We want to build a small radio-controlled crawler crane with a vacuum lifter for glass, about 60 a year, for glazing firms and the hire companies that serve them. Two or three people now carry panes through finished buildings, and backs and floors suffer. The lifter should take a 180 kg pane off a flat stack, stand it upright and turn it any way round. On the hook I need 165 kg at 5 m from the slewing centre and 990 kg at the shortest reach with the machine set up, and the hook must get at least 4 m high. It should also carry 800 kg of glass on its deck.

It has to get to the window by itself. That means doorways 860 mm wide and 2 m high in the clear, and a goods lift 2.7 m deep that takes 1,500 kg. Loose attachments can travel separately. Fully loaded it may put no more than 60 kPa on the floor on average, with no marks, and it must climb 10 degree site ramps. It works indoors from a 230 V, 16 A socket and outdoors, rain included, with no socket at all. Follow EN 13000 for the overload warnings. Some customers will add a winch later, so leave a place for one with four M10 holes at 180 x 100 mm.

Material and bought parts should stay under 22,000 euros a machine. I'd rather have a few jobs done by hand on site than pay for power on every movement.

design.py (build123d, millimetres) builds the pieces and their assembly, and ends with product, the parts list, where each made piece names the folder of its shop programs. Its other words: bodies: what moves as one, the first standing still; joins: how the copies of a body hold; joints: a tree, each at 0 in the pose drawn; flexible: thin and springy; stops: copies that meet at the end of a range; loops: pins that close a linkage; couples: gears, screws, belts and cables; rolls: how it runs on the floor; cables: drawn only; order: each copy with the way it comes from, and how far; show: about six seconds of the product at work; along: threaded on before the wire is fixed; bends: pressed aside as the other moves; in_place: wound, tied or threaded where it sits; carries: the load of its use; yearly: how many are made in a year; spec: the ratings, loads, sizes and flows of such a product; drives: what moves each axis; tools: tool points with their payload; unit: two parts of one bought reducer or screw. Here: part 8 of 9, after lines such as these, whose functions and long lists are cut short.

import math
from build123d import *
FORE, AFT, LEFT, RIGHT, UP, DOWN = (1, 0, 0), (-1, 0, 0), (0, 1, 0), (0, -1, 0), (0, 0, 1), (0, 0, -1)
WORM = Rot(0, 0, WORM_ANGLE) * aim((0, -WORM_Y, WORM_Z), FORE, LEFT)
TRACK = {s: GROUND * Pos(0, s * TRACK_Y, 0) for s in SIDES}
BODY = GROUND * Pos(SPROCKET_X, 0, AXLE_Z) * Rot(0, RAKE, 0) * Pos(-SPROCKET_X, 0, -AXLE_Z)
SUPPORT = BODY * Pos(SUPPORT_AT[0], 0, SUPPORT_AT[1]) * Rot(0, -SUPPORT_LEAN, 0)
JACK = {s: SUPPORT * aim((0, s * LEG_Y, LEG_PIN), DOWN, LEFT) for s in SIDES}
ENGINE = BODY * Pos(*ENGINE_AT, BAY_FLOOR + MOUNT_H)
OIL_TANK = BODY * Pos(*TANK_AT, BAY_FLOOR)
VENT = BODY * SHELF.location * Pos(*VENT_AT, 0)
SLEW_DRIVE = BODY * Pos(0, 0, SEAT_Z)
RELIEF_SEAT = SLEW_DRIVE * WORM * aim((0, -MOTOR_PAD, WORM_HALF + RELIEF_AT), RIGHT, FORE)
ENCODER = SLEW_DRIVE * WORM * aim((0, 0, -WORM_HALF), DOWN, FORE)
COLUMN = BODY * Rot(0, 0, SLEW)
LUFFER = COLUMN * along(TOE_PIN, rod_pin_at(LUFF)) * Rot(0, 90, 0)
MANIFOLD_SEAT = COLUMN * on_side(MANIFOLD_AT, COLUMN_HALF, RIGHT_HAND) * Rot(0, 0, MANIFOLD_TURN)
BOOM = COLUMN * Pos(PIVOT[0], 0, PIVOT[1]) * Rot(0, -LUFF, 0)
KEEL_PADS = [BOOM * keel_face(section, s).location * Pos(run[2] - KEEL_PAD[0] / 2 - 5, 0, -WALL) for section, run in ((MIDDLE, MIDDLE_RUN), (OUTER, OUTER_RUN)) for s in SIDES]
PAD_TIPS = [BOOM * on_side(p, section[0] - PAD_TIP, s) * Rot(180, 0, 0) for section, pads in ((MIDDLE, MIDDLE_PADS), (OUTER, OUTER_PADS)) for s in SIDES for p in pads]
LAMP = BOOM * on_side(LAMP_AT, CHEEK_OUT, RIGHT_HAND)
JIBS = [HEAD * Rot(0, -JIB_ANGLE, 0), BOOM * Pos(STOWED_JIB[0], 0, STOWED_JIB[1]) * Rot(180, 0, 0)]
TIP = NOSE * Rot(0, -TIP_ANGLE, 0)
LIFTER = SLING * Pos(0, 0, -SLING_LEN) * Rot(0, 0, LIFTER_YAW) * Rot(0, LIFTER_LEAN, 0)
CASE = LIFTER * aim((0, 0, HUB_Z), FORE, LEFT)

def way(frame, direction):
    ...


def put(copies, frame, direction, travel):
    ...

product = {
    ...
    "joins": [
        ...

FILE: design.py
        ["Chain lug-1", "Inner tail left-1", "weld"], ["Head lug-1", "Inner half right-1", "weld"], ["Head lug-2", "Inner half left-1", "weld"],
        ["Pad insert-1", "Keel pad-1", "press"], ["Pad insert-2", "Keel pad-1", "press"], ["Pad insert-3", "Keel pad-2", "press"], ["Pad insert-4", "Keel pad-2", "press"],
        ["Pad insert-5", "Keel pad-3", "press"], ["Pad insert-6", "Keel pad-3", "press"], ["Pad insert-7", "Keel pad-4", "press"], ["Pad insert-8", "Keel pad-4", "press"],
        ["Middle half left-1", "Middle half right-1", "weld"], ["Middle tail right-1", "Middle half right-1", "weld"], ["Middle tail left-1", "Middle half left-1", "weld"],
        ["Middle tail left-1", "Middle tail right-1", "weld"], ["Middle end plate-1", "Middle tail right-1", "weld"], ["Middle end plate-1", "Middle tail left-1", "weld"],
        ["Middle collar-1", "Middle half right-1", "weld"], ["Middle collar-2", "Middle half left-1", "weld"], ["Middle keel wrap-1", "Middle half right-1", "weld"],
        ["Middle keel wrap-1", "Middle half left-1", "weld"], ["Outer half left-1", "Outer half right-1", "weld"], ["Outer tail right-1", "Outer half right-1", "weld"],
        ["Outer tail left-1", "Outer half left-1", "weld"], ["Outer tail left-1", "Outer tail right-1", "weld"], ["Boom cheek-1", "Outer half right-1", "weld"],
        ["Boom cheek-1", "Outer tail right-1", "weld"], ["Boom cheek-2", "Outer half left-1", "weld"], ["Boom cheek-2", "Outer tail left-1", "weld"],
        ["Cheek doubler-1", "Boom cheek-1", "weld"], ["Cheek doubler-2", "Boom cheek-2", "weld"], ["Boom bulkhead-1", "Outer tail right-1", "weld"],
        ["Boom bulkhead-1", "Outer tail left-1", "weld"], ["Outer collar-1", "Outer half right-1", "weld"], ["Outer collar-2", "Outer half left-1", "weld"],
        ["Outer keel wrap-1", "Outer half right-1", "weld"], ["Outer keel wrap-1", "Outer half left-1", "weld"], ["Collar bridge-1", "Outer collar-1", "weld"],
        ["Collar bridge-1", "Outer collar-2", "weld"], ["Winch rib-1", "Outer half right-1", "weld"], ["Winch rib-1", "Outer half left-1", "weld"],
        ["Winch rib-2", "Outer half right-1", "weld"], ["Winch rib-2", "Outer half left-1", "weld"], ["Winch seat-1", "Winch rib-1", "weld"],
        ["Winch seat-1", "Winch rib-2", "weld"], ["Winch nut-1", "Winch seat-1", "weld"], ["Winch nut-2", "Winch seat-1", "weld"],
        ["Winch nut-3", "Winch seat-1", "weld"], ["Winch nut-4", "Winch seat-1", "weld"], ["Jib rest-1", "Outer half right-1", "weld"], ["Jib rest-2", "Outer half left-1", "weld"],
        ["Stowage stud-1", "Boom cheek-1", "weld"], ["Stowage stud-2", "Outer half right-1", "weld"], ["Jib half left-1", "Jib half right-1", "weld"],
        ["Jib diaphragm-1", "Jib half right-1", "weld"], ["Jib diaphragm-1", "Jib half left-1", "weld"], ["Jib cheek right-1", "Jib half right-1", "weld"],
        ["Jib cheek right-1", "Jib diaphragm-1", "weld"], ["Jib cheek left-1", "Jib half left-1", "weld"], ["Jib cheek left-1", "Jib diaphragm-1", "weld"],
        ["Head lug-3", "Jib half right-1", "weld"], ["Head lug-4", "Jib half left-1", "weld"], ["Jib half left-2", "Jib half right-2", "weld"],
        ["Jib diaphragm-2", "Jib half right-2", "weld"], ["Jib diaphragm-2", "Jib half left-2", "weld"], ["Jib cheek right-2", "Jib half right-2", "weld"],
        ["Jib cheek right-2", "Jib diaphragm-2", "weld"], ["Jib cheek left-2", "Jib half left-2", "weld"], ["Jib cheek left-2", "Jib diaphragm-2", "weld"],
        ["Head lug-5", "Jib half right-2", "weld"], ["Head lug-6", "Jib half left-2", "weld"], ["Tip top-1", "Tip side-1", "weld"], ["Tip bottom-1", "Tip side-1", "weld"],
        ["Tip side-2", "Tip top-1", "weld"], ["Tip side-2", "Tip bottom-1", "weld"], ["Tilt lug-1", "Lifter spindle-1", "weld"], ["Tilt lug-2", "Lifter spindle-1", "weld"],
        ["Lifter hub-1", "Lifter back-1", "weld"], ["Lifter spider-1", "Lifter hub-1", "weld"], ["Top rim-1", "Lifter back-1", "weld"],
        ["Lifter rim-1", "Lifter back-1", "weld"], ["Bottom rim-1", "Lifter back-1", "weld"], ["Lifter rim-2", "Lifter back-1", "weld"],
        ["Lifter arm-1", "Lifter spider-1", "weld"], ["Lifter arm-1", "Top rim-1", "weld"], ["Lifter arm-1", "Lifter rim-2", "weld"],
        ["Lifter arm-2", "Lifter spider-1", "weld"], ["Lifter arm-2", "Top rim-1", "weld"], ["Lifter arm-2", "Lifter rim-1", "weld"],
        ["Lifter arm-3", "Lifter spider-1", "weld"], ["Lifter arm-3", "Lifter rim-1", "weld"], ["Lifter arm-3", "Bottom rim-1", "weld"],
        ["Lifter arm-4", "Lifter spider-1", "weld"], ["Lifter arm-4", "Bottom rim-1", "weld"], ["Lifter arm-4", "Lifter rim-2", "weld"],
        ["Cover tab-1", "Lifter rim-2", "weld"], ["Cover tab-2", "Lifter rim-2", "weld"], ["Cover tab-3", "Top rim-1", "weld"], ["Cover tab-4", "Top rim-1", "weld"],
        ["Cover tab-5", "Lifter rim-1", "weld"], ["Cover tab-6", "Lifter rim-1", "weld"], ["Cover tab-7", "Bottom rim-1", "weld"], ["Cover tab-8", "Bottom rim-1", "weld"],
        ["Guard bracket-1", "Lifter arm-1", "weld"], ["Guard bracket-2", "Lifter arm-2", "weld"], ["Guard bracket-3", "Lifter arm-3", "weld"],
        ["Guard bracket-4", "Lifter arm-4", "weld"], ["Guard rail-1", "Guard bracket-1", "weld"], ["Guard rail-1", "Guard bracket-4", "weld"],
        ["Guard rail-2", "Guard bracket-2", "weld"], ["Guard rail-2", "Guard bracket-3", "weld"], ["Guard rail-2", "Guard rail-1", "weld"],
        ["Rivet nut-1", "Lifter arm-1", "crimp"], ["Rivet nut-2", "Lifter arm-2", "crimp"], ["Rivet nut-3", "Lifter arm-3", "crimp"],
        ["Rivet nut-4", "Lifter arm-4", "crimp"], ["Tilt lock boss-1", "Hanger fork-1", "weld"], ["Hanger handle-1", "Hanger bar-1", "weld"],
        ["Ram lug-5", "Hull floor-1", "weld"], ["Ram lug-6", "Hull floor-1", "weld"], ["Ram lug-7", "Hull floor-1", "weld"], ["Ram lug-8", "Hull floor-1", "weld"],
        ["Ram rib-1", "Hull floor-1", "weld"], ["Ram rib-2", "Hull floor-1", "weld"], ["Ram rib-3", "Hull floor-1", "weld"], ["Ram rib-4", "Hull floor-1", "weld"],
        ["Ram rib-1", "Ram lug-5", "weld"], ["Ram rib-2", "Ram lug-6", "weld"], ["Ram rib-3", "Ram lug-7", "weld"], ["Ram rib-4", "Ram lug-8", "weld"],
        ["Hull side-1", "Hull floor-1", "weld"], ["Hull side-2", "Hull floor-1", "weld"], ["Hull nose-1", "Hull floor-1", "weld"], ["Hull nose-1", "Hull side-1", "weld"],
        ["Hull nose-1", "Hull side-2", "weld"], ["Hull bulkhead-1", "Hull floor-1", "weld"], ["Hull bulkhead-1", "Hull side-1", "weld"],
        ["Hull bulkhead-1", "Hull side-2", "weld"], ["Track sleeve-1", "Hull side-1", "weld"], ["Track sleeve-1", "Hull side-2", "weld"],
        ["Track sleeve-2", "Hull side-1", "weld"], ["Track sleeve-2", "Hull side-2", "weld"], ["Track sleeve-3", "Hull side-1", "weld"],
        ["Track sleeve-3", "Hull side-2", "weld"], ["Track sleeve-4", "Hull side-1", "weld"], ["Track sleeve-4", "Hull side-2", "weld"],
        ["Tail rail-1", "Hull bulkhead-1", "weld"], ["Tail rail-2", "Hull bulkhead-1", "weld"], ["Slew seat-1", "Hull side-1", "weld"],
        ["Slew seat-1", "Hull side-2", "weld"], ["Slew seat-1", "Hull bulkhead-1", "weld"], ["Slew seat-1", "Tail rail-1", "weld"], ["Slew seat-1", "Tail rail-2", "weld"],
        ["Slew stop-1", "Slew seat-1", "weld"], ["Slew stop-2", "Slew seat-1", "weld"], ["Deck bearer-1", "Hull side-1", "weld"], ["Deck bearer-1", "Hull side-2", "weld"],
        ["Deck bearer-2", "Hull side-1", "weld"], ["Deck bearer-2", "Hull side-2", "weld"], ["Bay floor-1", "Tail rail-1", "weld"], ["Bay floor-1", "Tail rail-2", "weld"],
        ["Battery tray-1", "Bay floor-1", "weld"], ["Bay side-1", "Bay floor-1", "weld"], ["Bay side-2", "Bay floor-1", "weld"], ["Bay front-1", "Bay floor-1", "weld"],
        ["Bay front-1", "Bay side-1", "weld"], ["Bay front-1", "Bay side-2", "weld"], ["Tail bar-1", "Bay side-1", "weld"], ["Tail bar-1", "Bay side-2", "weld"],
        ["Tail bar-2", "Bay side-1", "weld"], ["Tail bar-2", "Bay side-2", "weld"], ["Rivet nut-7", "Deck bearer-1", "crimp"], ["Rivet nut-8", "Deck bearer-1", "crimp"],
        ["Rivet nut-9", "Deck bearer-2", "crimp"], ["Rivet nut-10", "Deck bearer-2", "crimp"], ["Rivet nut-13", "Bay front-1", "crimp"],
        ["Rivet nut-14", "Bay front-1", "crimp"], ["Rivet nut-15", "Bay front-1", "crimp"], ["Rivet nut-17", "Tail bar-2", "crimp"], ["Rivet nut-18", "Tail bar-2", "crimp"],
        ["Rivet nut-19", "Tail bar-2", "crimp"], ["Rivet nut-20", "Tail bar-1", "crimp"], ["Rivet nut-21", "Tail bar-2", "crimp"], ["Rivet nut-22", "Tail bar-1", "crimp"],
        ["Rivet nut-23", "Tail bar-2", "crimp"], ["Deck mat-1", "Deck-1", "glue"], ["Grommet-1", "Bay front-1", "snap"], ["Tailpipe-1", "Engine-1", "clamp"],
        ["Transmitter-1", "Transmitter cradle-1", "rests"], ["Lamp magnet-1", "Outer collar-1", "magnet"], ["Drive doubler-1", "Frame inner plate-1", "weld"],
        ["Drive doubler-2", "Frame inner plate-2", "weld"], ["Bearer stub-1", "Slew seat-1", "weld"], ["Bearer stub-2", "Slew seat-1", "weld"],
        ["Bearer stub-1", "Hull side-1", "weld"], ["Bearer stub-2", "Hull side-2", "weld"], ["Rivet nut-5", "Bearer stub-1", "crimp"],
        ["Rivet nut-6", "Bearer stub-2", "crimp"], ["Chain lug-2", "Inner end plate-1", "weld"], ["Collar doubler-1", "Middle collar-1", "weld"],
        ["Collar doubler-2", "Middle collar-2", "weld"], ["Pulley bush-1", "Chain pulley-1", "press"], ["Pulley bush-2", "Chain pulley-1", "press"],
        ["Pulley bush-3", "Tail pulley-1", "press"], ["Pulley bush-4", "Tail pulley-1", "press"], ["Short rib-1", "Outer tail right-1", "weld"],
        ["Short rib-2", "Outer tail left-1", "weld"], ["Long rib-1", "Outer half right-1", "weld"], ["Long rib-2", "Outer half left-1", "weld"],
        ["Nose plate-1", "Inner half right-1", "weld"], ["Nose plate-1", "Head lug-1", "weld"], ["Nose plate-1", "Head lug-2", "weld"],
        ["Nose plate-2", "Jib half right-1", "weld"], ["Nose plate-2", "Head lug-3", "weld"], ["Nose plate-2", "Head lug-4", "weld"],
        ["Nose plate-3", "Jib half right-2", "weld"], ["Nose plate-3", "Head lug-5", "weld"], ["Nose plate-3", "Head lug-6", "weld"],
        ["Idler guard-1", "Thrust plate-1", "weld"], ["Frame lid-1", "Idler guard-1", "weld"], ["Idler guard-2", "Thrust plate-2", "weld"],
        ["Frame lid-2", "Idler guard-2", "weld"], ["Leg shield-1", "Support leg-1", "weld"], ["Leg shield-2", "Support leg-2", "weld"],
        ["Hub bush-1", "Lifter hub-1", "press"], ["Hub bush-2", "Lifter hub-1", "press"], ["Door frame-1", "Tail bar-1", "weld"], ["Door frame-1", "Tail bar-2", "weld"],
        ["Ballast peg-1", "Bay side-1", "weld"], ["Ballast peg-2", "Bay side-1", "weld"], ["Ballast peg-3", "Bay side-1", "weld"], ["Ballast peg-4", "Bay side-1", "weld"],
        ["Ballast peg-5", "Bay side-2", "weld"], ["Ballast peg-6", "Bay side-2", "weld"], ["Ballast peg-7", "Bay side-2", "weld"], ["Ballast peg-8", "Bay side-2", "weld"],
        ["Intake duct-1", "Bay floor-1", "weld"], ["Intake duct-1", "Bay side-1", "weld"], ["Duct end-1", "Intake duct-1", "weld"], ["Duct end-2", "Intake duct-1", "weld"],
        ["Intake seal-1", "Intake duct-1", "glue"], ["Heat shield-1", "Bay floor-1", "weld"], ["Rivet nut-16", "Tail bar-2", "crimp"],
        ["Drain grommet-1", "Bay floor-1", "snap"], ["Tail cheek-1", "Middle tail right-1", "weld"], ["Tail cheek-1", "Middle end plate-1", "weld"],
        ["Tail cheek-2", "Middle tail left-1", "weld"], ["Tail cheek-2", "Middle end plate-1", "weld"], ["Collar bridge-1", "Jib rest-1", "weld"],
        ["Collar bridge-1", "Jib rest-2", "weld"], ["Collar bridge-1", "Outer half right-1", "weld"], ["Collar bridge-1", "Outer half left-1", "weld"],
        ["Rear bearer-1", "Hull side-1", "weld"], ["Rear bearer-1", "Bay front-1", "weld"], ["Rivet nut-11", "Rear bearer-1", "crimp"],
        ["Rear bearer-2", "Hull side-2", "weld"], ["Rear bearer-2", "Bay front-1", "weld"], ["Rivet nut-12", "Rear bearer-2", "crimp"],
        ["Side pad-1", "Pad adjuster-1", "press"], ["Side pad-2", "Pad adjuster-2", "press"], ["Side pad-3", "Pad adjuster-3", "press"],
        ["Side pad-4", "Pad adjuster-4", "press"], ["Side pad-5", "Pad adjuster-5", "press"], ["Side pad-6", "Pad adjuster-6", "press"],
        ["Hanger pin-1", "Hanger bar-1", "weld"], ["Tilt crank-1", "Lifter spindle-1", "weld"], ["Tilt crank-1", "Strut pin-1", "weld"],
        ["Track skid-1", "Frame lid-1", "weld"], ["Track skid-2", "Frame lid-2", "weld"], ["Winch skirt-1", "Winch seat-1", "weld"],
        ["Winch skirt-1", "Winch rib-1", "weld"], ["Winch skirt-1", "Winch rib-2", "weld"], ["Winch skirt-2", "Winch seat-1", "weld"],
        ["Winch skirt-2", "Winch rib-1", "weld"], ["Winch skirt-2", "Winch rib-2", "weld"], ["Tail tab-1", "Outer tail right-1", "weld"],
        ["Tie plate-1", "Outer tail right-1", "weld"], ["Tie plate-1", "Outer tail left-1", "weld"], ["Middle bridge-1", "Middle collar-1", "weld"],
        ["Middle bridge-1", "Middle collar-2", "weld"], ["Middle bridge-1", "Middle half right-1", "weld"], ["Middle bridge-1", "Middle half left-1", "weld"],
    ],
    "order": [
        {"group": "right roller 1", "steps": [
            {"put": ["Roller-1"]},
            put(["Roller axle-1"], TRACK[-1], LEFT, 140),
            put(["Bearing outer ring-1", "Bearing inner ring-1"], TRACK[-1], RIGHT, 30),
            put(["Bearing outer ring-2", "Bearing inner ring-2"], TRACK[-1], LEFT, 30),
            put(["Roller spacer-1"], TRACK[-1], RIGHT, 20),
            put(["Roller spacer-2"], TRACK[-1], LEFT, 20),
        ]},
        {"group": "right roller 2", "steps": [
            {"put": ["Roller-2"]},
            put(["Roller axle-2"], TRACK[-1], LEFT, 140),
            put(["Bearing outer ring-3", "Bearing inner ring-3"], TRACK[-1], RIGHT, 30),
            put(["Bearing outer ring-4", "Bearing inner ring-4"], TRACK[-1], LEFT, 30),
            put(["Roller spacer-3"], TRACK[-1], RIGHT, 20),
            put(["Roller spacer-4"], TRACK[-1], LEFT, 20),
        ]},
        {"group": "right roller 3", "steps": [
            {"put": ["Roller-3"]},
            put(["Roller axle-3"], TRACK[-1], LEFT, 140),
            put(["Bearing outer ring-5", "Bearing inner ring-5"], TRACK[-1], RIGHT, 30),
            put(["Bearing outer ring-6", "Bearing inner ring-6"], TRACK[-1], LEFT, 30),
            put(["Roller spacer-5"], TRACK[-1], RIGHT, 20),
            put(["Roller spacer-6"], TRACK[-1], LEFT, 20),
        ]},
        {"group": "left roller 1", "steps": [
            {"put": ["Roller-4"]},
            put(["Roller axle-4"], TRACK[1], LEFT, 140),
            put(["Bearing outer ring-7", "Bearing inner ring-7"], TRACK[1], RIGHT, 30),
            put(["Bearing outer ring-8", "Bearing inner ring-8"], TRACK[1], LEFT, 30),
            put(["Roller spacer-7"], TRACK[1], RIGHT, 20),
            put(["Roller spacer-8"], TRACK[1], LEFT, 20),
        ]},
        {"group": "left roller 2", "steps": [
            {"put": ["Roller-5"]},
            put(["Roller axle-5"], TRACK[1], LEFT, 140),
            put(["Bearing outer ring-9", "Bearing inner ring-9"], TRACK[1], RIGHT, 30),
            put(["Bearing outer ring-10", "Bearing inner ring-10"], TRACK[1], LEFT, 30),
            put(["Roller spacer-9"], TRACK[1], RIGHT, 20),
            put(["Roller spacer-10"], TRACK[1], LEFT, 20),
        ]},
        {"group": "left roller 3", "steps": [
            {"put": ["Roller-6"]},
            put(["Roller axle-6"], TRACK[1], LEFT, 140),
            put(["Bearing outer ring-11", "Bearing inner ring-11"], TRACK[1], RIGHT, 30),
            put(["Bearing outer ring-12", "Bearing inner ring-12"], TRACK[1], LEFT, 30),
            put(["Roller spacer-11"], TRACK[1], RIGHT, 20),
            put(["Roller spacer-12"], TRACK[1], LEFT, 20),
        ]},
        {"group": "right idler", "steps": [
            {"put": ["Idler-1"]},
            put(["Idler axle-1"], TRACK[-1], LEFT, 110),
            put(["Bearing outer ring-13", "Bearing inner ring-13"], TRACK[-1], RIGHT, 60),
            put(["Bearing outer ring-14", "Bearing inner ring-14"], TRACK[-1], LEFT, 60),
            put(["Idler spacer-1"], TRACK[-1], RIGHT, 40),
            put(["Idler spacer-2"], TRACK[-1], LEFT, 40),
            put(["Fork arm-1"], TRACK[-1], RIGHT, 30),
            put(["Fork arm-2"], TRACK[-1], LEFT, 30),
            put(["Fork yoke-1"], TRACK[-1], AFT, 20),
            put(["Cap screw M8x30-1", "Cap screw M8x30-2", "Cap screw M8x30-3", "Cap screw M8x30-4"], TRACK[-1], AFT, 50),
            put(["Track adjuster-1"], TRACK[-1], AFT, 190),
        ]},
        {"group": "left idler", "steps": [
            {"put": ["Idler-2"]},
            put(["Idler axle-2"], TRACK[1], LEFT, 110),
            put(["Bearing outer ring-15", "Bearing inner ring-15"], TRACK[1], RIGHT, 60),
            put(["Bearing outer ring-16", "Bearing inner ring-16"], TRACK[1], LEFT, 60),
            put(["Idler spacer-3"], TRACK[1], RIGHT, 40),
            put(["Idler spacer-4"], TRACK[1], LEFT, 40),
            put(["Fork arm-3"], TRACK[1], RIGHT, 30),
            put(["Fork arm-4"], TRACK[1], LEFT, 30),
            put(["Fork yoke-2"], TRACK[1], AFT, 20),
            put(["Cap screw M8x30-5", "Cap screw M8x30-6", "Cap screw M8x30-7", "Cap screw M8x30-8"], TRACK[1], AFT, 50),
            put(["Track adjuster-2"], TRACK[1], AFT, 190),
        ]},
        {"group": "right track unit", "steps": [
            {"put": ["Frame inner plate-1"]},
            put(["Drive doubler-1"], TRACK[-1], LEFT, 20),
            put(["Thrust plate-1"], TRACK[-1], RIGHT, 20),
            put(["Frame end-1"], TRACK[-1], RIGHT, 20),
            put(["Frame outer plate-1"], TRACK[-1], RIGHT, 40),
            put(["Idler guard-1"], TRACK[-1], RIGHT, 40),
            put(["Fork guide-1", "Fork guide-2", "Fork guide-3", "Fork guide-4"], TRACK[-1], FORE, 240),
            put(["Frame lid-1"], TRACK[-1], UP, 40),
            put(["Track skid-1"], TRACK[-1], UP, 20),
            put(["Track beam-1", "Track beam-2"], TRACK[-1], LEFT, 20),
            put(["Ram lug-1", "Ram lug-2"], TRACK[-1], LEFT, 20),
            put(["@right idler"], TRACK[-1], FORE, 340),
            put(["Cap screw M8x25-1", "Cap screw M8x25-2"], TRACK[-1], AFT, 50),
            put(["@right roller 1"], TRACK[-1], DOWN, 130),
            put(["@right roller 2"], TRACK[-1], DOWN, 130),
            put(["@right roller 3"], TRACK[-1], DOWN, 130),
            put(["Washer M12-1", "Washer M12-2", "Washer M12-3"], TRACK[-1], RIGHT, 20),
            put(["Bolt M12x30-1", "Bolt M12x30-2", "Bolt M12x30-3"], TRACK[-1], RIGHT, 50),
            put(["Bolt M12x30-4", "Bolt M12x30-5", "Bolt M12x30-6"], TRACK[-1], LEFT, 50),
            put(["Travel drive case-1", "Travel drive drum-1"], TRACK[-1], RIGHT, 180),
            put(["Cap screw M10x35-1", "Cap screw M10x35-2", "Cap screw M10x35-3", "Cap screw M10x35-4", "Cap screw M10x35-5", "Cap screw M10x35-6"], TRACK[-1], LEFT, 60),
            put(["Sprocket-1"], TRACK[-1], RIGHT, 110),
            put(["Cap screw M10x35-13", "Cap screw M10x35-14", "Cap screw M10x35-15", "Cap screw M10x35-16", "Cap screw M10x35-17", "Cap screw M10x35-18", "Cap screw M10x35-19", "Cap screw M10x35-20"], TRACK[-1], RIGHT, 60),
            {"put": ["Track-1"], "in_place": "wound"},  # the endless track is levered on with its adjuster let down
            put(["Frame hatch-1"], TRACK[-1], RIGHT, 40),
            put(["Bolt M8x12-1", "Bolt M8x12-2"], TRACK[-1], RIGHT, 30),
        ]},
        {"group": "left track unit", "steps": [
            {"put": ["Frame inner plate-2"]},
            put(["Drive doubler-2"], TRACK[1], RIGHT, 20),
            put(["Thrust plate-2"], TRACK[1], LEFT, 20),
            put(["Frame end-2"], TRACK[1], LEFT, 20),
            put(["Frame outer plate-2"], TRACK[1], LEFT, 40),
            put(["Idler guard-2"], TRACK[1], LEFT, 40),
            put(["Fork guide-5", "Fork guide-6", "Fork guide-7", "Fork guide-8"], TRACK[1], FORE, 240),
            put(["Frame lid-2"], TRACK[1], UP, 40),
            put(["Track skid-2"], TRACK[1], UP, 20),
            put(["Track beam-3", "Track beam-4"], TRACK[1], RIGHT, 20),
            put(["Ram lug-3", "Ram lug-4"], TRACK[1], RIGHT, 20),
            put(["@left idler"], TRACK[1], FORE, 340),
            put(["Cap screw M8x25-3", "Cap screw M8x25-4"], TRACK[1], AFT, 50),
            put(["@left roller 1"], TRACK[1], DOWN, 130),
            put(["@left roller 2"], TRACK[1], DOWN, 130),
            put(["@left roller 3"], TRACK[1], DOWN, 130),
            put(["Washer M12-4", "Washer M12-5", "Washer M12-6"], TRACK[1], LEFT, 20),
            put(["Bolt M12x30-7", "Bolt M12x30-8", "Bolt M12x30-9"], TRACK[1], LEFT, 50),
            put(["Bolt M12x30-10", "Bolt M12x30-11", "Bolt M12x30-12"], TRACK[1], RIGHT, 50),
            put(["Travel drive case-2", "Travel drive drum-2"], TRACK[1], LEFT, 180),
            put(["Cap screw M10x35-7", "Cap screw M10x35-8", "Cap screw M10x35-9", "Cap screw M10x35-10", "Cap screw M10x35-11", "Cap screw M10x35-12"], TRACK[1], RIGHT, 60),
            put(["Sprocket-2"], TRACK[1], LEFT, 110),
            put(["Cap screw M10x35-21", "Cap screw M10x35-22", "Cap screw M10x35-23", "Cap screw M10x35-24", "Cap screw M10x35-25", "Cap screw M10x35-26", "Cap screw M10x35-27", "Cap screw M10x35-28"], TRACK[1], LEFT, 60),
            {"put": ["Track-2"], "in_place": "wound"},  # the endless track is levered on with its adjuster let down
            put(["Frame hatch-2"], TRACK[1], LEFT, 40),
            put(["Bolt M8x12-3", "Bolt M8x12-4"], TRACK[1], LEFT, 30),
        ]},
        {"group": "right support foot", "steps": [
            {"put": ["Support foot-1"]},
            put(["Foot lug-1", "Foot lug-2"], JACK[-1], DOWN, 20),
        ]},
        {"group": "left support foot", "steps": [
            {"put": ["Support foot-2"]},
            put(["Foot lug-3", "Foot lug-4"], JACK[1], DOWN, 20),
        ]},
        {"group": "right support", "steps": [
            {"put": ["Support leg-1"]},
            put(["Leg cap-1"], JACK[-1], DOWN, 40),
            put(["Leg shield-1"], JACK[-1], AFT, 20),
            put(["Support beam-1"], JACK[-1], FORE, 20),
            put(["Ram barrel-3", "Ram rod-3"], JACK[-1], UP, 270),
            put(["Load pin-1"], JACK[-1], FORE, 80),
            put(["Button screw M6x8-1"], JACK[-1], FORE, 30),
            put(["Port fitting-1", "Port fitting-2"], JACK[-1], LEFT, 40),
            put(["Lock valve-1"], JACK[-1], LEFT, 50),
            put(["Port fitting-5", "Port fitting-6"], JACK[-1], FORE, 30),
            put(["Cap screw M6x35-1", "Cap screw M6x35-2"], JACK[-1], LEFT, 60),
            put(["Pin amplifier-1"], JACK[-1], LEFT, 40),
            put(["Button screw M3x10-1", "Button screw M3x10-2"], JACK[-1], AFT, 30),
            put(["@right support foot"], JACK[-1], UP, 50),
            put(["Washer M16-1"], JACK[-1], AFT, 20),
            put(["Clevis pin-1"], JACK[-1], AFT, 80),
            put(["E-clip-1"], JACK[-1], DOWN, 40),
        ]},
        {"group": "left support", "steps": [
            {"put": ["Support leg-2"]},
            put(["Leg cap-2"], JACK[1], DOWN, 40),
            put(["Leg shield-2"], JACK[1], FORE, 20),
            put(["Support beam-2"], JACK[1], AFT, 20),
            put(["Ram barrel-4", "Ram rod-4"], JACK[1], UP, 270),
            put(["Load pin-2"], JACK[1], AFT, 80),
            put(["Button screw M6x8-2"], JACK[1], AFT, 30),
            put(["Port fitting-3", "Port fitting-4"], JACK[1], LEFT, 40),
            put(["Lock valve-2"], JACK[1], LEFT, 50),
            put(["Port fitting-7", "Port fitting-8"], JACK[1], AFT, 30),
            put(["Cap screw M6x35-3", "Cap screw M6x35-4"], JACK[1], LEFT, 60),
            put(["Pin amplifier-2"], JACK[1], LEFT, 40),
            put(["Button screw M3x10-3", "Button screw M3x10-4"], JACK[1], FORE, 30),
            put(["@left support foot"], JACK[1], UP, 50),
            put(["Washer M16-2"], JACK[1], FORE, 20),
            put(["Clevis pin-2"], JACK[1], FORE, 80),
            put(["E-clip-2"], JACK[1], DOWN, 40),
        ]},
        {"group": "supports", "steps": [
            {"put": ["Support base-1"]},
            put(["Support bracket-1", "Support bracket-2"], BODY, FORE, 20),
            put(["Support sleeve-1"], BODY, LEFT, 430),
            put(["Support collar-1"], BODY, RIGHT, 30),
            put(["Support collar-2"], BODY, LEFT, 30),
            put(["Support lock boss-1", "Support lock boss-2"], BODY, (-0.2588, 0, 0.9659), 40),
            put(["Spread switch-1", "Spread switch-2"], SUPPORT, AFT, 30),
        ]},
        {"group": "slew drive", "steps": [
            {"put": ["Slew housing-1", "Slew ring-1", "Slew worm-1"]},
            put(["Slew motor-1", "Slew motor shaft-1"], SLEW_DRIVE, (0.7071, 0.7071, 0), 200),
            put(["Cap screw M12x35-1", "Cap screw M12x35-2"], SLEW_DRIVE * WORM, UP, 50),
            put(["Slew relief valve-1"], RELIEF_SEAT, UP, 50),
            put(["Cap screw M8x45-1", "Cap screw M8x45-2"], RELIEF_SEAT, UP, 60),
            put(["Slew encoder-1"], ENCODER, UP, 50),
            put(["Cap screw M6x12-1", "Cap screw M6x12-2"], ENCODER, UP, 50),
        ]},
        {"group": "power unit", "steps": [
            {"put": ["Engine-1"]},
            put(["Engine mount-1", "Engine mount-2", "Engine mount-3", "Engine mount-4"], ENGINE, DOWN, 50),
            put(["Pump coupling-1"], ENGINE, LEFT, 80),
            put(["Bell housing-1"], ENGINE, LEFT, 110),
            put(["Cap screw M8x25-5", "Cap screw M8x25-6", "Cap screw M8x25-7", "Cap screw M8x25-8"], ENGINE, LEFT, 50),
            put(["Gear pump-1"], ENGINE, LEFT, 130),
            put(["Cap screw M8x20-1", "Cap screw M8x20-2"], ENGINE, LEFT, 40),
        ]},
        {"group": "oil tank", "steps": [
            {"put": ["Tank half-1"]},
            put(["Tank half-2"], OIL_TANK, RIGHT, 20),
            put(["Tank end-1"], OIL_TANK, AFT, 20),
            put(["Tank end-2"], OIL_TANK, FORE, 20),
            put(["Tank lid-1"], OIL_TANK, UP, 40),
            put(["Mains pump-1"], OIL_TANK, UP, 410),
            put(["Cap screw M8x20-3", "Cap screw M8x20-4", "Cap screw M8x20-5", "Cap screw M8x20-6"], OIL_TANK, UP, 40),
            put(["Return filter-1"], OIL_TANK, UP, 260),
            put(["Filler cap-1"], OIL_TANK, UP, 70),
            put(["Suction pipe-1"], OIL_TANK, UP, 270),
        ]},
        {"group": "cover", "steps": [
            {"put": ["Bay cover-1"]},
            put(["Transmitter cradle-1"], BODY, (-0.3032, 0, 0.9529), 150),
            put(["Bay fan-1"], VENT, DOWN, 70),
            put(["Vent plate-1"], VENT, UP, 30),
            put(["Button screw M6x12-1", "Button screw M6x12-2", "Button screw M6x12-3", "Button screw M6x12-4"], VENT, UP, 30),
            put(["Hatch bar-1"], BODY, (0.3032, 0, -0.9529), 40),
            put(["Fuel hatch-1"], BODY, (-0.3032, 0, 0.9529), 40),
            put(["Knob-1"], BODY, (-0.3032, 0, 0.9529), 60),
            put(["Receiver-1"], BODY, UP, 110),
            put(["Button screw M6x12-5", "Button screw M6x12-6", "Button screw M6x12-7", "Button screw M6x12-8"], BODY, DOWN, 30),
            put(["Stop button-1"], BODY, (-0.6887, 0, 0.725), 90),
            put(["Key switch-1"], BODY, (-0.6887, 0, 0.725), 90),
            put(["Hour meter-1", "Pilot lamp-1"], BODY, (-0.6887, 0, 0.725), 60),
            put(["Panel nut-1", "Panel nut-2", "Panel nut-3", "Panel nut-4"], BODY, (0.6887, 0, -0.725), 50),
            put(["Load beacon-1"], BODY, UP, 50),
            put(["Panel nut-5"], BODY, DOWN, 40),
            put(["Horn-1"], BODY, DOWN, 30),
            put(["Button screw M6x12-9", "Button screw M6x12-10"], BODY, UP, 30),
        ]},
        {"group": "relay box", "steps": [
            {"put": ["Relay case-1"]},
            put(["Cable gland-1", "Cable gland-2", "Cable gland-3", "Cable gland-4", "Cable gland-5", "Cable gland-6", "Cable gland-7", "Cable gland-8", "Cable gland-9"], BODY, DOWN, 30),
            put(["Board spacer-1", "Board spacer-2", "Board spacer-3", "Board spacer-4", "Board spacer-5", "Board spacer-6"], BODY, RIGHT, 90),
            put(["Relay board-1"], BODY, RIGHT, 80),
            put(["Button screw M3x6-1", "Button screw M3x6-2", "Button screw M3x6-3", "Button screw M3x6-4", "Button screw M3x6-5", "Button screw M3x6-6"], BODY, RIGHT, 80),
            put(["Relay case lid-1"], BODY, RIGHT, 20),
            put(["Button screw M3x10-5", "Button screw M3x10-6", "Button screw M3x10-7", "Button screw M3x10-8"], BODY, RIGHT, 30),
        ]},
        {"group": "luff cylinder", "steps": [
            {"put": ["Luff barrel-1", "Luff rod-1"]},
            put(["Grease nipple-1", "Grease nipple-2"], LUFFER, FORE, 30),
            put(["Banjo coupling-1", "Banjo coupling-2"], LUFFER, FORE, 50),
            put(["Holding valve-1"], LUFFER, FORE, 60),
            put(["Cap screw M8x55-1", "Cap screw M8x55-2"], LUFFER, FORE, 80),
            put(["Pressure sensor-1"], LUFFER, RIGHT, 90),
            put(["Port fitting-9", "Port fitting-10"], LUFFER, RIGHT, 40),
        ]},
        {"group": "manifold", "steps": [
            {"put": ["Hose manifold-1"]},
            put(["Gallery plug-1", "Gallery plug-2", "Gallery plug-3", "Gallery plug-4"], MANIFOLD_SEAT, FORE, 20),
        ]},
        {"group": "column", "steps": [
            {"put": ["Column base-1"]},
            put(["Column back-1"], COLUMN, UP, 20),
            put(["Column side-1"], COLUMN, RIGHT, 40),
            put(["Column side-2"], COLUMN, LEFT, 40),
            put(["Column front-1"], COLUMN, FORE, 480),
            put(["Pivot boss-1"], COLUMN, LEFT, 140),
            put(["Column gusset-1"], COLUMN, RIGHT, 80),
            put(["Column gusset-2"], COLUMN, LEFT, 150),
            put(["Weight shelf-1"], COLUMN, RIGHT, 20),
            put(["Weight shelf-2"], COLUMN, LEFT, 20),
            put(["Bush-1"], COLUMN, RIGHT, 50),
            put(["Bush-2"], COLUMN, LEFT, 50),
            put(["Grease nipple-3"], COLUMN, (-0.7071, 0, -0.7071), 30),
        ]},
        {"group": "keel pad 0", "steps": [
            {"put": ["Keel pad-1"]},
            put(["Pad insert-1", "Pad insert-2"], KEEL_PADS[0], UP, 20),
        ]},
        {"group": "keel pad 1", "steps": [
            {"put": ["Keel pad-2"]},
            put(["Pad insert-3", "Pad insert-4"], KEEL_PADS[1], UP, 20),
        ]},
        {"group": "inner left shell", "steps": [
            {"put": ["Inner half left-1"]},
            put(["Inner tail left-1"], BOOM, AFT, 20),
        ]},
        {"group": "inner section", "steps": [
            {"put": ["Inner half right-1"]},
            put(["Inner tail right-1"], BOOM, AFT, 20),
            put(["@inner left shell"], BOOM, LEFT, 20),
            put(["Inner end plate-1"], BOOM, AFT, 40),
            put(["Chain lug-1"], BOOM, UP, 50),
            put(["Chain lug-2"], BOOM, AFT, 20),
            put(["Head lug-1"], BOOM, RIGHT, 40),
            put(["Head lug-2"], BOOM, LEFT, 40),
            put(["Nose plate-1"], BOOM, FORE, 60),
            put(["Chain pin-1", "Chain pin-2"], BOOM, RIGHT, 60),
            put(["Chain clip-1"], BOOM, FORE, 20),
            put(["Chain clip-2"], BOOM, AFT, 20),
            put(["Top pad-1", "Top pad-2"], BOOM, UP, 30),
            put(["Flat screw M6x20-1", "Flat screw M6x20-2", "Flat screw M6x20-3", "Flat screw M6x20-4"], BOOM, UP, 40),
            put(["Tail puck-1"], BOOM, RIGHT, 50),
            put(["Tail puck-2"], BOOM, LEFT, 50),
            put(["Tail puck-3"], BOOM, (0, -0.5, -0.866), 50),
            put(["Tail puck-4"], BOOM, (0, 0.5, -0.866), 50),
            put(["@keel pad 0"], BOOM, (0, -0.5, -0.866), 40),
            put(["@keel pad 1"], BOOM, (0, 0.5, -0.866), 40),
        ]},
        {"group": "head pulley", "steps": [
            {"put": ["Chain pulley-1"]},
            put(["Pulley bush-1"], BOOM, RIGHT, 30),
            put(["Pulley bush-2"], BOOM, LEFT, 30),
        ]},
        {"group": "tail pulley", "steps": [
            {"put": ["Tail pulley-1"]},
            put(["Pulley bush-3"], BOOM, RIGHT, 30),
            put(["Pulley bush-4"], BOOM, LEFT, 30),
        ]},
        {"group": "keel pad 2", "steps": [
            {"put": ["Keel pad-3"]},
            put(["Pad insert-5", "Pad insert-6"], KEEL_PADS[2], UP, 20),
        ]},
        {"group": "keel pad 3", "steps": [
            {"put": ["Keel pad-4"]},
            put(["Pad insert-7", "Pad insert-8"], KEEL_PADS[3], UP, 20),
        ]},
        {"group": "side pad 0", "steps": [
            {"put": ["Pad adjuster-1"]},
            put(["Side pad-1"], PAD_TIPS[0], UP, 20),
        ]},
        {"group": "side pad 1", "steps": [
            {"put": ["Pad adjuster-2"]},
            put(["Side pad-2"], PAD_TIPS[1], UP, 20),
        ]},
        {"group": "side pad 2", "steps": [
            {"put": ["Pad adjuster-3"]},
            put(["Side pad-3"], PAD_TIPS[2], UP, 20),
        ]},
        {"group": "side pad 3", "steps": [
            {"put": ["Pad adjuster-4"]},
            put(["Side pad-4"], PAD_TIPS[3], UP, 20),
        ]},
        {"group": "side pad 4", "steps": [
            {"put": ["Pad adjuster-5"]},
            put(["Side pad-5"], PAD_TIPS[4], UP, 20),
        ]},
        {"group": "side pad 5", "steps": [
            {"put": ["Pad adjuster-6"]},
            put(["Side pad-6"], PAD_TIPS[5], UP, 20),
        ]},
        {"group": "middle left shell", "steps": [
            {"put": ["Middle half left-1"]},
            put(["Middle tail left-1"], BOOM, AFT, 20),
        ]},
        {"group": "middle section", "steps": [
            {"put": ["Middle half right-1"]},
            put(["Middle tail right-1"], BOOM, AFT, 20),
            put(["@middle left shell"], BOOM, LEFT, 20),
            put(["Middle end plate-1"], BOOM, AFT, 190),
            put(["Tail cheek-1", "Tail cheek-2"], BOOM, AFT, 90),
            put(["Middle collar-1"], BOOM, RIGHT, 40),
            put(["Middle collar-2"], BOOM, LEFT, 40),
            put(["Collar doubler-1"], BOOM, RIGHT, 40),
            put(["Collar doubler-2"], BOOM, LEFT, 40),
            put(["Middle bridge-1"], BOOM, UP, 80),
            put(["Middle keel wrap-1"], BOOM, DOWN, 40),
            put(["Tail pad-1", "Tail pad-2"], BOOM, UP, 20),
            put(["Flat screw M6x20-5", "Flat screw M6x20-6", "Flat screw M6x20-7", "Flat screw M6x20-8"], BOOM, UP, 40),
            put(["Tail puck-5"], BOOM, RIGHT, 50),
            put(["Tail puck-6"], BOOM, LEFT, 50),
            put(["Tail puck-7"], BOOM, (0, -0.5, -0.866), 50),
            put(["Tail puck-8"], BOOM, (0, 0.5, -0.866), 50),
            put(["@tail pulley"], BOOM, AFT, 130),
            put(["Tail pulley axle-1"], BOOM, LEFT, 140),
            put(["Circlip-1"], BOOM, RIGHT, 30),
            put(["@inner section"], BOOM, FORE, 1720),
            put(["Button screw M6x16-1", "Button screw M6x16-2"], BOOM, (0, -0.5, -0.866), 30),
            put(["Button screw M6x16-3", "Button screw M6x16-4"], BOOM, (0, 0.5, -0.866), 30),
            put(["@side pad 0"], BOOM, RIGHT, 50),
            put(["@side pad 1"], BOOM, LEFT, 50),
            put(["Washer M20-1"], BOOM, RIGHT, 30),
            put(["Washer M20-2"], BOOM, LEFT, 30),
            put(["Thin nut M20-1"], BOOM, RIGHT, 30),
            put(["Thin nut M20-2"], BOOM, LEFT, 30),
            put(["Chain guard-1"], BOOM, UP, 60),
            put(["Bolt M10x30-1", "Bolt M10x30-2"], BOOM, FORE, 40),
            put(["Lock nut M10-1", "Lock nut M10-2"], BOOM, AFT, 25),
            put(["@head pulley"], BOOM, UP, 100),
            put(["Washer M24-1", "Washer M24-2"], BOOM, UP, 80),
            put(["Head pulley axle-1"], BOOM, LEFT, 160),
            put(["Pin cap-1"], BOOM, RIGHT, 30),
            put(["Bolt M10x20-1"], BOOM, RIGHT, 40),
            put(["Wire post-1"], BOOM, LEFT, 30),
            put(["Grease nipple-4"], KEEL_PADS[0], UP, 30),
            put(["Grease nipple-5"], KEEL_PADS[1], UP, 30),
            put(["Telescope barrel-1", "Telescope rod-1"], BOOM, AFT, 1500),
            put(["Cap screw M10x30-1", "Cap screw M10x30-2", "Cap screw M10x30-3", "Cap screw M10x30-4"], BOOM, AFT, 60),
            put(["@keel pad 2"], BOOM, (0, -0.5, -0.866), 40),
            put(["@keel pad 3"], BOOM, (0, 0.5, -0.866), 40),
        ]},
        {"group": "chain block", "steps": [
            {"put": ["Anchor block-1"]},
            put(["Chain pin-3"], BOOM, RIGHT, 40),
            put(["Chain clip-3"], BOOM, AFT, 20),
        ]},
        {"group": "chain adjuster", "steps": [
            {"put": ["Chain anchor-1"]},
            put(["Thin nut M12-1"], BOOM, AFT, 45),
        ]},
        {"group": "outer left shell", "steps": [
            {"put": ["Outer half left-1"]},
            put(["Outer tail left-1"], BOOM, AFT, 20),
        ]},
        {"group": "winch seat", "steps": [
            {"put": ["Winch seat-1"]},
            put(["Winch nut-1", "Winch nut-2", "Winch nut-3", "Winch nut-4"], BOOM, UP, 20),
        ]},
        {"group": "boom", "steps": [
            {"put": ["Outer half right-1"]},
            put(["Outer tail right-1"], BOOM, AFT, 20),
            put(["@outer left shell"], BOOM, LEFT, 20),
            put(["Boom cheek-1"], BOOM, RIGHT, 40),
            put(["Boom cheek-2"], BOOM, LEFT, 40),
            put(["Cheek doubler-1"], BOOM, RIGHT, 40),
            put(["Cheek doubler-2"], BOOM, LEFT, 40),
            put(["Boom bulkhead-1"], BOOM, AFT, 150),
            put(["Outer collar-1"], BOOM, RIGHT, 40),
            put(["Outer collar-2"], BOOM, LEFT, 40),
            put(["Outer keel wrap-1"], BOOM, DOWN, 50),
            put(["Collar bridge-1"], BOOM, UP, 90),
            put(["Winch rib-1", "Winch rib-2"], BOOM, DOWN, 50),
            put(["@winch seat"], BOOM, DOWN, 40),
            put(["Winch skirt-1"], BOOM, RIGHT, 20),
            put(["Winch skirt-2"], BOOM, LEFT, 20),
            put(["Tail tab-1"], BOOM, UP, 20),
            put(["Tie plate-1"], BOOM, DOWN, 40),
            put(["Jib rest-1", "Jib rest-2"], BOOM, UP, 90),
            put(["Stowage stud-1", "Stowage stud-2"], BOOM, RIGHT, 20),
            put(["Short rib-1", "Long rib-1"], BOOM, RIGHT, 30),
            put(["Short rib-2", "Long rib-2"], BOOM, LEFT, 30),
            put(["@middle section"], BOOM, FORE, 1660),
            put(["Button screw M6x16-5", "Button screw M6x16-6"], BOOM, (0, -0.5, -0.866), 30),
            put(["Button screw M6x16-7", "Button screw M6x16-8"], BOOM, (0, 0.5, -0.866), 30),
            put(["@side pad 2"], BOOM, RIGHT, 50),
            put(["@side pad 3"], BOOM, RIGHT, 50),
            put(["@side pad 4"], BOOM, LEFT, 50),
            put(["@side pad 5"], BOOM, LEFT, 50),
            put(["Washer M20-3", "Washer M20-4"], BOOM, RIGHT, 30),
            put(["Washer M20-5", "Washer M20-6"], BOOM, LEFT, 30),
            put(["Thin nut M20-3", "Thin nut M20-4"], BOOM, RIGHT, 30),
            put(["Thin nut M20-5", "Thin nut M20-6"], BOOM, LEFT, 30),
            {"put": ["@chain block"], "path": [way(BOOM, (73, 0, 0)), way(BOOM, (0, 0, 150))]},
            put(["Cap screw M8x16-1", "Cap screw M8x16-2"], BOOM, UP, 40),
            {"put": ["@chain adjuster"], "path": [way(BOOM, (75, 0, 0)), way(BOOM, (0, 0, 150))]},
            put(["Lock nut M12-1"], BOOM, AFT, 30),
            put(["Rod nut-1"], BOOM, AFT, 20),
            put(["Long coupling-1", "Long coupling-2"], BOOM, DOWN, 70),
            put(["Telescope valve-1"], BOOM, UP, 20),
            put(["Cap screw M6x35-5", "Cap screw M6x35-6"], BOOM, UP, 50),
            put(["Cover spacer-1", "Cover spacer-2"], BOOM, AFT, 40),
            put(["Tail cover-1"], BOOM, AFT, 160),
            put(["Button screw M6x8-3", "Button screw M6x8-4"], BOOM, UP, 30),
            put(["Button screw M6x8-5", "Button screw M6x8-6"], BOOM, AFT, 30),
            put(["Side cover-1"], BOOM, RIGHT, 30),
            put(["Side cover-2"], BOOM, LEFT, 30),
            put(["Button screw M6x6-1", "Button screw M6x6-2", "Button screw M6x6-3", "Button screw M6x6-4"], BOOM, RIGHT, 30),
            put(["Button screw M6x6-5", "Button screw M6x6-6", "Button screw M6x6-7", "Button screw M6x6-8"], BOOM, LEFT, 30),
            put(["Manual canister-1"], BOOM, RIGHT, 110),
            put(["Button screw M6x12-11", "Button screw M6x12-12"], BOOM, RIGHT, 30),
            put(["Boom sensor-1"], BOOM, LEFT, 60),
            put(["Button screw M6x12-13", "Button screw M6x12-14"], BOOM, LEFT, 30),
            put(["Grease nipple-6"], KEEL_PADS[2], UP, 30),
            put(["Grease nipple-7"], KEEL_PADS[3], UP, 30),
            put(["Knob-2", "Knob-3"], BOOM, RIGHT, 60),
        ]},
        {"group": "lamp", "steps": [
            {"put": ["Lamp magnet-1"]},
            put(["Work lamp-1"], LAMP, UP, 130),
            put(["Cap screw M8x25-9"], LAMP, DOWN, 50),
        ]},

        {"group": "jib", "steps": [
            {"put": ["Jib half right-1"]},
            put(["Jib half left-1"], JIBS[0], LEFT, 20),
            put(["Jib diaphragm-1"], JIBS[0], AFT, 40),
            put(["Jib cheek right-1"], JIBS[0], RIGHT, 30),
            put(["Jib cheek left-1"], JIBS[0], LEFT, 30),
            put(["Head lug-3"], JIBS[0], RIGHT, 40),
            put(["Head lug-4"], JIBS[0], LEFT, 40),
            put(["Nose plate-2"], JIBS[0], FORE, 60),
        ]},
        {"group": "stowed jib", "steps": [
            {"put": ["Jib half right-2"]},
            put(["Jib half left-2"], JIBS[1], LEFT, 20),
            put(["Jib diaphragm-2"], JIBS[1], AFT, 40),
            put(["Jib cheek right-2"], JIBS[1], RIGHT, 30),
            put(["Jib cheek left-2"], JIBS[1], LEFT, 30),
            put(["Head lug-5"], JIBS[1], RIGHT, 40),
            put(["Head lug-6"], JIBS[1], LEFT, 40),
            put(["Nose plate-3"], JIBS[1], FORE, 60),
        ]},
        {"group": "tip", "steps": [
            {"put": ["Tip side-1"]},
            put(["Tip top-1"], TIP, LEFT, 20),
            put(["Tip bottom-1"], TIP, LEFT, 120),
            put(["Tip side-2"], TIP, LEFT, 40),
        ]},
        {"group": "lifter spindle", "steps": [
            {"put": ["Lifter spindle-1"]},
            put(["Tilt lug-1", "Tilt lug-2"], LIFTER, AFT, 20),
            put(["Tilt crank-1"], LIFTER, AFT, 20),
            put(["Strut pin-1"], LIFTER, LEFT, 40),
        ]},
        {"group": "lifter case", "steps": [
            {"put": ["Lifter back-1"]},
            put(["Lifter hub-1"], CASE, UP, 20),
            put(["Lifter spider-1"], CASE, UP, 40),
            put(["Top rim-1"], CASE, UP, 20),
            put(["Lifter rim-1"], CASE, UP, 20),
            put(["Bottom rim-1"], CASE, UP, 20),
            put(["Lifter rim-2"], CASE, UP, 20),
            put(["Lifter arm-1", "Lifter arm-2", "Lifter arm-3", "Lifter arm-4"], CASE, UP, 70),
            put(["Cover tab-1", "Cover tab-2", "Cover tab-3", "Cover tab-4", "Cover tab-5", "Cover tab-6", "Cover tab-7", "Cover tab-8"], CASE, UP, 40),
            put(["Guard bracket-1", "Guard bracket-2", "Guard bracket-3", "Guard bracket-4"], CASE, DOWN, 60),
            put(["Guard rail-1"], CASE, DOWN, 20),
            put(["Guard rail-2"], CASE, DOWN, 20),
            put(["Hub bush-1"], CASE, DOWN, 90),
            put(["Hub bush-2"], CASE, UP, 70),
            {"put": ["Water trap-1", "Water trap-2"], "path": [way(CASE, (0, 65, 0)), way(CASE, (0, 0, 100))]},
            put(["Panel nut-6", "Panel nut-7"], CASE, RIGHT, 50),
            put(["Vacuum pump-1"], CASE, UP, 90),
            put(["Lifter battery-1"], CASE, UP, 80),
            put(["Vacuum reservoir-1", "Vacuum reservoir-2"], CASE, UP, 100),
            put(["Vacuum valve-1", "Vacuum valve-2"], CASE, UP, 110),
            put(["Button screw M6x12-15", "Button screw M6x12-16", "Button screw M6x12-17", "Button screw M6x12-18", "Button screw M6x12-19", "Button screw M6x12-20", "Button screw M6x12-21", "Button screw M6x12-22", "Button screw M6x12-23", "Button screw M6x12-24", "Button screw M6x12-25", "Button screw M6x12-26"], CASE, DOWN, 30),
            put(["Vacuum gauge-1", "Vacuum gauge-2"], CASE, DOWN, 40),
            put(["Thin nut M10x1-1", "Thin nut M10x1-2"], CASE, UP, 110),
            put(["Lifter sounder-1"], CASE, DOWN, 60),
            put(["Charging socket-1"], CASE, DOWN, 50),
            put(["Panel nut-8", "Panel nut-9"], CASE, UP, 110),
            put(["Lifter button-1", "Lifter button-2", "Lifter button-3"], CASE, DOWN, 60),
            put(["Panel nut-10", "Panel nut-11", "Panel nut-12"], CASE, UP, 110),
            put(["Vacuum coupler-1"], CASE, (0.7071, 0.7071, 0), 70),
            put(["Vacuum coupler-2"], CASE, (-0.7071, 0.7071, 0), 70),
            put(["Vacuum coupler-3"], CASE, (-0.7071, -0.7071, 0), 70),
            put(["Vacuum coupler-4"], CASE, (0.7071, -0.7071, 0), 70),
            {"put": ["Thin nut M10x1-3"], "path": [way(CASE, (-10.6066, -10.6066, 0)), way(CASE, (0, 0, 130))]},
            {"put": ["Thin nut M10x1-4"], "path": [way(CASE, (10.6066, -10.6066, 0)), way(CASE, (0, 0, 130))]},
            {"put": ["Thin nut M10x1-5"], "path": [way(CASE, (10.6066, 10.6066, 0)), way(CASE, (0, 0, 130))]},
            {"put": ["Thin nut M10x1-6"], "path": [way(CASE, (-10.6066, 10.6066, 0)), way(CASE, (0, 0, 130))]},
            put(["@lifter spindle"], CASE, DOWN, 130),
            put(["Spindle cap-1"], CASE, UP, 40),
            put(["Bolt M10x20-2"], CASE, UP, 40),
            put(["Plunger body-1", "Plunger pin-1"], CASE, DOWN, 50),
            put(["Rivet nut-1", "Rivet nut-2", "Rivet nut-3", "Rivet nut-4"], CASE, UP, 30),
            put(["Lifter cover-1"], CASE, UP, 40),
            put(["Button screw M6x16-9", "Button screw M6x16-10", "Button screw M6x16-11", "Button screw M6x16-12"], CASE, UP, 30),
            put(["Button screw M6x8-7", "Button screw M6x8-8", "Button screw M6x8-9", "Button screw M6x8-10", "Button screw M6x8-11", "Button screw M6x8-12", "Button screw M6x8-13", "Button screw M6x8-14"], CASE, UP, 30),
            put(["Arm spacer-1"], CASE, (0.7071, 0.7071, 0), 90),
            put(["Arm spacer-2"], CASE, (-0.7071, 0.7071, 0), 90),
            put(["Arm spacer-3"], CASE, (-0.7071, -0.7071, 0), 90),
            put(["Arm spacer-4"], CASE, (0.7071, -0.7071, 0), 90),
            put(["Pad carrier-1", "Pad carrier-2", "Pad carrier-3", "Pad carrier-4"], CASE, UP, 60),
            put(["Knob-4"], CASE, (-0.7071, 0.7071, 0), 60),
            put(["Knob-5"], CASE, (-0.7071, -0.7071, 0), 60),
            put(["Knob-6"], CASE, (0.7071, -0.7071, 0), 60),
            put(["Knob-7"], CASE, (0.7071, 0.7071, 0), 60),
            put(["Vacuum pad-1", "Vacuum pad-2", "Vacuum pad-3", "Vacuum pad-4"], CASE, UP, 130),
            put(["Lock nut M12-2", "Lock nut M12-3", "Lock nut M12-4", "Lock nut M12-5"], CASE, DOWN, 30),
        ]},
        {"group": "latch fork", "steps": [
            {"put": ["Hanger fork-1"]},
            put(["Tilt lock boss-1"], LIFTER, RIGHT, 40),
        ]},
        {"group": "lifter", "steps": [
            {"put": ["Hanger bar-1"]},
            put(["Hanger handle-1"], LIFTER, AFT, 20),
            put(["Hanger pin-1"], LIFTER, LEFT, 60),
            put(["Hanger head-1"], LIFTER, RIGHT, 40),
            put(["Hanger head-2"], LIFTER, LEFT, 40),
            put(["@latch fork"], LIFTER, RIGHT, 20),
            put(["Hanger fork-2"], LIFTER, LEFT, 40),
            put(["Cap screw M10x65-1", "Cap screw M10x65-2", "Cap screw M10x65-3", "Cap screw M10x65-4"], LIFTER, RIGHT, 90),
            put(["Lock nut M10-3", "Lock nut M10-4", "Lock nut M10-5", "Lock nut M10-6"], LIFTER, LEFT, 30),
            put(["@lifter case"], LIFTER, FORE, 110),
            put(["Cap screw M12x70-1"], LIFTER, RIGHT, 100),
            put(["Lock nut M12-6"], LIFTER, LEFT, 30),
            put(["Latch body-1", "Latch pin-1"], LIFTER, RIGHT, 60),
            put(["Strut case-1", "Strut rod-1"], LIFTER, LEFT, 40),
            put(["E-clip-3", "E-clip-4"], LIFTER, FORE, 30),
        ]},
        {"put": ["Hull floor-1"]},
        put(["Ram lug-5", "Ram lug-6", "Ram lug-7", "Ram lug-8"], BODY, UP, 20),
        put(["Ram rib-1", "Ram rib-2", "Ram rib-3", "Ram rib-4"], BODY, UP, 60),
        put(["Hull side-1"], BODY, RIGHT, 40),
        put(["Hull side-2"], BODY, LEFT, 40),
        put(["Hull nose-1"], BODY, FORE, 20),
        put(["Hull bulkhead-1"], BODY, UP, 250),
        put(["Track sleeve-1", "Track sleeve-2", "Track sleeve-3", "Track sleeve-4"], BODY, LEFT, 420),
        put(["Tail rail-1", "Tail rail-2"], BODY, AFT, 20),
        put(["Slew seat-1"], BODY, UP, 60),
        put(["Slew stop-1", "Slew stop-2"], BODY, UP, 20),
        put(["Deck bearer-1", "Deck bearer-2"], BODY, UP, 30),
        put(["Bearer stub-1", "Bearer stub-2"], BODY, UP, 30),
        put(["Bay floor-1"], BODY, UP, 160),
        put(["Battery tray-1"], BODY, UP, 40),
        put(["Bay side-1"], BODY, RIGHT, 40),
        put(["Bay side-2"], BODY, LEFT, 40),
        put(["Bay front-1"], BODY, UP, 510),
        put(["Rear bearer-1", "Rear bearer-2"], BODY, FORE, 40),
        put(["Tail bar-1", "Tail bar-2"], BODY, AFT, 70),
        put(["Door frame-1"], BODY, AFT, 20),
        put(["Ballast peg-1", "Ballast peg-2", "Ballast peg-3", "Ballast peg-4"], BODY, RIGHT, 50),
        put(["Ballast peg-5", "Ballast peg-6", "Ballast peg-7", "Ballast peg-8"], BODY, LEFT, 50),
        put(["Intake duct-1"], BODY, UP, 620),
        put(["Duct end-1", "Duct end-2"], BODY, UP, 620),
        put(["Heat shield-1"], BODY, UP, 620),
        put(["Intake seal-1"], BODY, LEFT, 40),
        put(["Spread switch-3", "Spread switch-4"], BODY, UP, 180),
        {"put": ["Sensor box-1"], "path": [way(BODY, (0, 0, 110)), way(BODY, (-60, 0, 0)), way(BODY, (0, 0, 150))]},
        {"put": ["Button screw M6x8-15", "Button screw M6x8-16"], "path": [way(BODY, (0, 0, 110)), way(BODY, (-60, 0, 0)), way(BODY, (0, 0, 150))]},
        put(["Ram barrel-1", "Ram rod-1"], BODY, RIGHT, 310),
        put(["Port fitting-11", "Port fitting-12"], BODY, UP, 40),
        {"put": ["Clevis pin-3"], "path": [way(BODY, (-84, 0, 0)), way(BODY, (80, 0, 300))]},
        put(["E-clip-5"], BODY, UP, 40),
        put(["@right track unit"], BODY, RIGHT, 450),
        {"put": ["Clevis pin-5"], "path": [way(BODY, (80, 0, 0)), way(BODY, (0, 0, -150))]},
        put(["E-clip-7"], BODY, UP, 180),
        put(["Ram barrel-2", "Ram rod-2"], BODY, LEFT, 310),
        put(["Port fitting-13", "Port fitting-14"], BODY, UP, 40),
        {"put": ["Clevis pin-4"], "path": [way(BODY, (84, 0, 0)), way(BODY, (-80, 0, 300))]},
        put(["E-clip-6"], BODY, UP, 40),
        put(["@left track unit"], BODY, LEFT, 450),
        {"put": ["Clevis pin-6"], "path": [way(BODY, (80, 0, 0)), way(BODY, (0, 0, -150))]},
        put(["E-clip-8"], BODY, UP, 180),
        {"put": ["Edge trim-1"], "in_place": "wound"},  # pushed on by hand, bit by bit round the opening
        put(["Drain grommet-1"], BODY, UP, 20),
        put(["Rivet nut-5", "Rivet nut-6", "Rivet nut-7", "Rivet nut-8", "Rivet nut-9", "Rivet nut-10", "Rivet nut-11", "Rivet nut-12"], BODY, UP, 30),
        put(["Rivet nut-13", "Rivet nut-14", "Rivet nut-15"], BODY, UP, 30),
        put(["Rivet nut-16", "Rivet nut-17", "Rivet nut-18", "Rivet nut-19", "Rivet nut-20", "Rivet nut-21", "Rivet nut-22", "Rivet nut-23"], BODY, AFT, 30),
        put(["@slew drive"], BODY, UP, 500),
        {"put": ["Cap screw M16x40-1", "Cap screw M16x40-2", "Cap screw M16x40-3", "Cap screw M16x40-4", "Cap screw M16x40-9", "Cap screw M16x40-10", "Cap screw M16x40-11", "Cap screw M16x40-12"], "path": [way(BODY, (0, 0, -60)), way(BODY, (468, 0, 0)), way(BODY, (0, 0, 300))]},
        put(["Cap screw M16x40-5", "Cap screw M16x40-6", "Cap screw M16x40-7", "Cap screw M16x40-8"], BODY, DOWN, 250),
        put(["Deck-1"], BODY, UP, 490),
        put(["Button screw M6x16-13", "Button screw M6x16-14", "Button screw M6x16-15", "Button screw M6x16-16", "Button screw M6x16-17", "Button screw M6x16-18", "Button screw M6x16-19", "Button screw M6x16-20"], BODY, UP, 30),
        put(["Deck mat-1"], BODY, UP, 20),
        put(["Ballast plate-1"], BODY, RIGHT, 40),
        put(["Ballast plate-2"], BODY, LEFT, 40),
        put(["Ballast plate-3"], BODY, RIGHT, 40),
        put(["Ballast plate-4"], BODY, LEFT, 40),
        put(["Ballast face plate-1"], BODY, RIGHT, 40),
        put(["Ballast face plate-2"], BODY, LEFT, 40),
        put(["Broad washer-1", "Broad washer-2", "Broad washer-3", "Broad washer-4"], BODY, RIGHT, 20),
        put(["Broad washer-5", "Broad washer-6", "Broad washer-7", "Broad washer-8"], BODY, LEFT, 20),
        put(["Bolt M12x25-1", "Bolt M12x25-2", "Bolt M12x25-3", "Bolt M12x25-4"], BODY, RIGHT, 40),
        put(["Bolt M12x25-5", "Bolt M12x25-6", "Bolt M12x25-7", "Bolt M12x25-8"], BODY, LEFT, 40),
        put(["Button screw M6x12-31"], BODY, (0.8769, 0, 0.4807), 30),
        {"put": ["Earth tag-1"], "path": [way(BODY, (-17.5373, 0, -9.6147)), way(BODY, (-200, 0, 0)), way(BODY, (0, 0, 300))]},
        {"put": ["Lock nut M6-1"], "path": [way(BODY, (-17.5373, 0, -9.6147)), way(BODY, (-200, 0, 0)), way(BODY, (0, 0, 300))]},
        {"put": ["Valve bank-1"], "path": [way(BODY, (0, 0, 15)), way(BODY, (0, 10, 0)), way(BODY, (-250, 0, 0)), way(BODY, (0, 0, 550))]},
        {"put": ["Cap screw M8x25-10"], "path": [way(BODY, (0, 0, 180)), way(BODY, (-250, 0, 0)), way(BODY, (0, 0, 400))]},
        {"put": ["Cap screw M8x25-11"], "path": [way(BODY, (0, 0, 180)), way(BODY, (-250, 0, 0)), way(BODY, (0, 0, 400))]},
        {"put": ["Cap screw M8x25-12"], "path": [way(BODY, (0, 0, 180)), way(BODY, (-250, 0, 0)), way(BODY, (0, 0, 400))]},
        {"put": ["Cap screw M8x25-13"], "path": [way(BODY, (0, 0, 180)), way(BODY, (-250, 0, 0)), way(BODY, (0, 0, 400))]},
        {"put": ["Lock nut M8-1"], "path": [way(BODY, (0, 0, -25)), way(BODY, (0, 48.75, 0)), way(BODY, (0, 0, -330))]},
        {"put": ["Lock nut M8-2"], "path": [way(BODY, (0, 0, -25)), way(BODY, (0, -48.75, 0)), way(BODY, (0, 0, -330))]},
        {"put": ["Lock nut M8-3"], "path": [way(BODY, (0, 0, -25)), way(BODY, (0, 48.75, 0)), way(BODY, (0, 0, -330))]},
        {"put": ["Lock nut M8-4"], "path": [way(BODY, (0, 0, -25)), way(BODY, (0, -48.75, 0)), way(BODY, (0, 0, -330))]},
        {"put": ["Battery-1"], "path": [way(BODY, (0, 0, 15)), way(BODY, (-250, 0, 0)), way(BODY, (0, 0, 550))]},
        {"put": ["Battery bar-1"], "path": [way(BODY, (0, 0, 20)), way(BODY, (-250, 0, 0)), way(BODY, (0, 0, 550))]},
        {"put": ["Cap screw M8x180-1"], "path": [way(BODY, (0, 0, 186)), way(BODY, (0, -60, 0)), way(BODY, (-250, 0, 0)), way(BODY, (0, 0, 400))]},
        {"put": ["Cap screw M8x180-2"], "path": [way(BODY, (0, 0, 186)), way(BODY, (0, -60, 0)), way(BODY, (-250, 0, 0)), way(BODY, (0, 0, 400))]},
        {"put": ["@oil tank"], "path": [way(BODY, (5, 0, 10)), way(BODY, (0, 0, 600))]},
        put(["Cap screw M8x20-7", "Cap screw M8x20-8", "Cap screw M8x20-9", "Cap screw M8x20-10"], BODY, UP, 40),
        put(["Lock nut M8-5", "Lock nut M8-6", "Lock nut M8-7", "Lock nut M8-8"], BODY, DOWN, 20),
        {"put": ["@relay box"], "path": [way(BODY, (0, -200, 0)), way(BODY, (-120, 0, 0)), way(BODY, (0, 0, 300))]},
        {"put": ["Button screw M6x8-17", "Button screw M6x8-18"], "path": [way(BODY, (0, -240, 0)), way(BODY, (-120, 0, 0)), way(BODY, (0, 0, 300))]},
        {"put": ["Battery charger-1"], "path": [way(BODY, (0, 30, 0)), way(BODY, (-120, 0, 0)), way(BODY, (0, 0, 300))]},
        {"put": ["Button screw M6x8-19", "Button screw M6x8-20"], "path": [way(BODY, (0, 100, 0)), way(BODY, (-120, 0, 0)), way(BODY, (0, 0, 300))]},
        put(["Mains inlet-1"], BODY, (0.8769, 0, 0.4807), 90),
        {"put": ["Button screw M6x12-27"], "path": [way(BODY, (-26.3059, 0, -14.4221)), way(BODY, (-200, 0, 0)), way(BODY, (0, 0, 300))]},
        {"put": ["Button screw M6x12-28"], "path": [way(BODY, (-26.3059, 0, -14.4221)), way(BODY, (-200, 0, 0)), way(BODY, (0, 0, 300))]},
        put(["Grommet-1"], BODY, (0.8769, 0, 0.4807), 20),
        {"put": ["Mains breaker-1"], "path": [way(BODY, (-13.153, 0, -7.2111)), way(BODY, (0, -80, 0)), way(BODY, (-200, 0, 0)), way(BODY, (0, 0, 300))]},
        put(["Button screw M6x12-29", "Button screw M6x12-30"], BODY, (0.8769, 0, 0.4807), 30),
        put(["@power unit"], BODY, UP, 420),
        put(["Cap screw M8x16-3", "Cap screw M8x16-4", "Cap screw M8x16-5", "Cap screw M8x16-6"], BODY, DOWN, 40),
        {"put": ["Tailpipe-1"], "path": [way(BODY, (0, -16, 0)), way(BODY, (80, 0, 0)), way(BODY, (0, 0, 300))]},
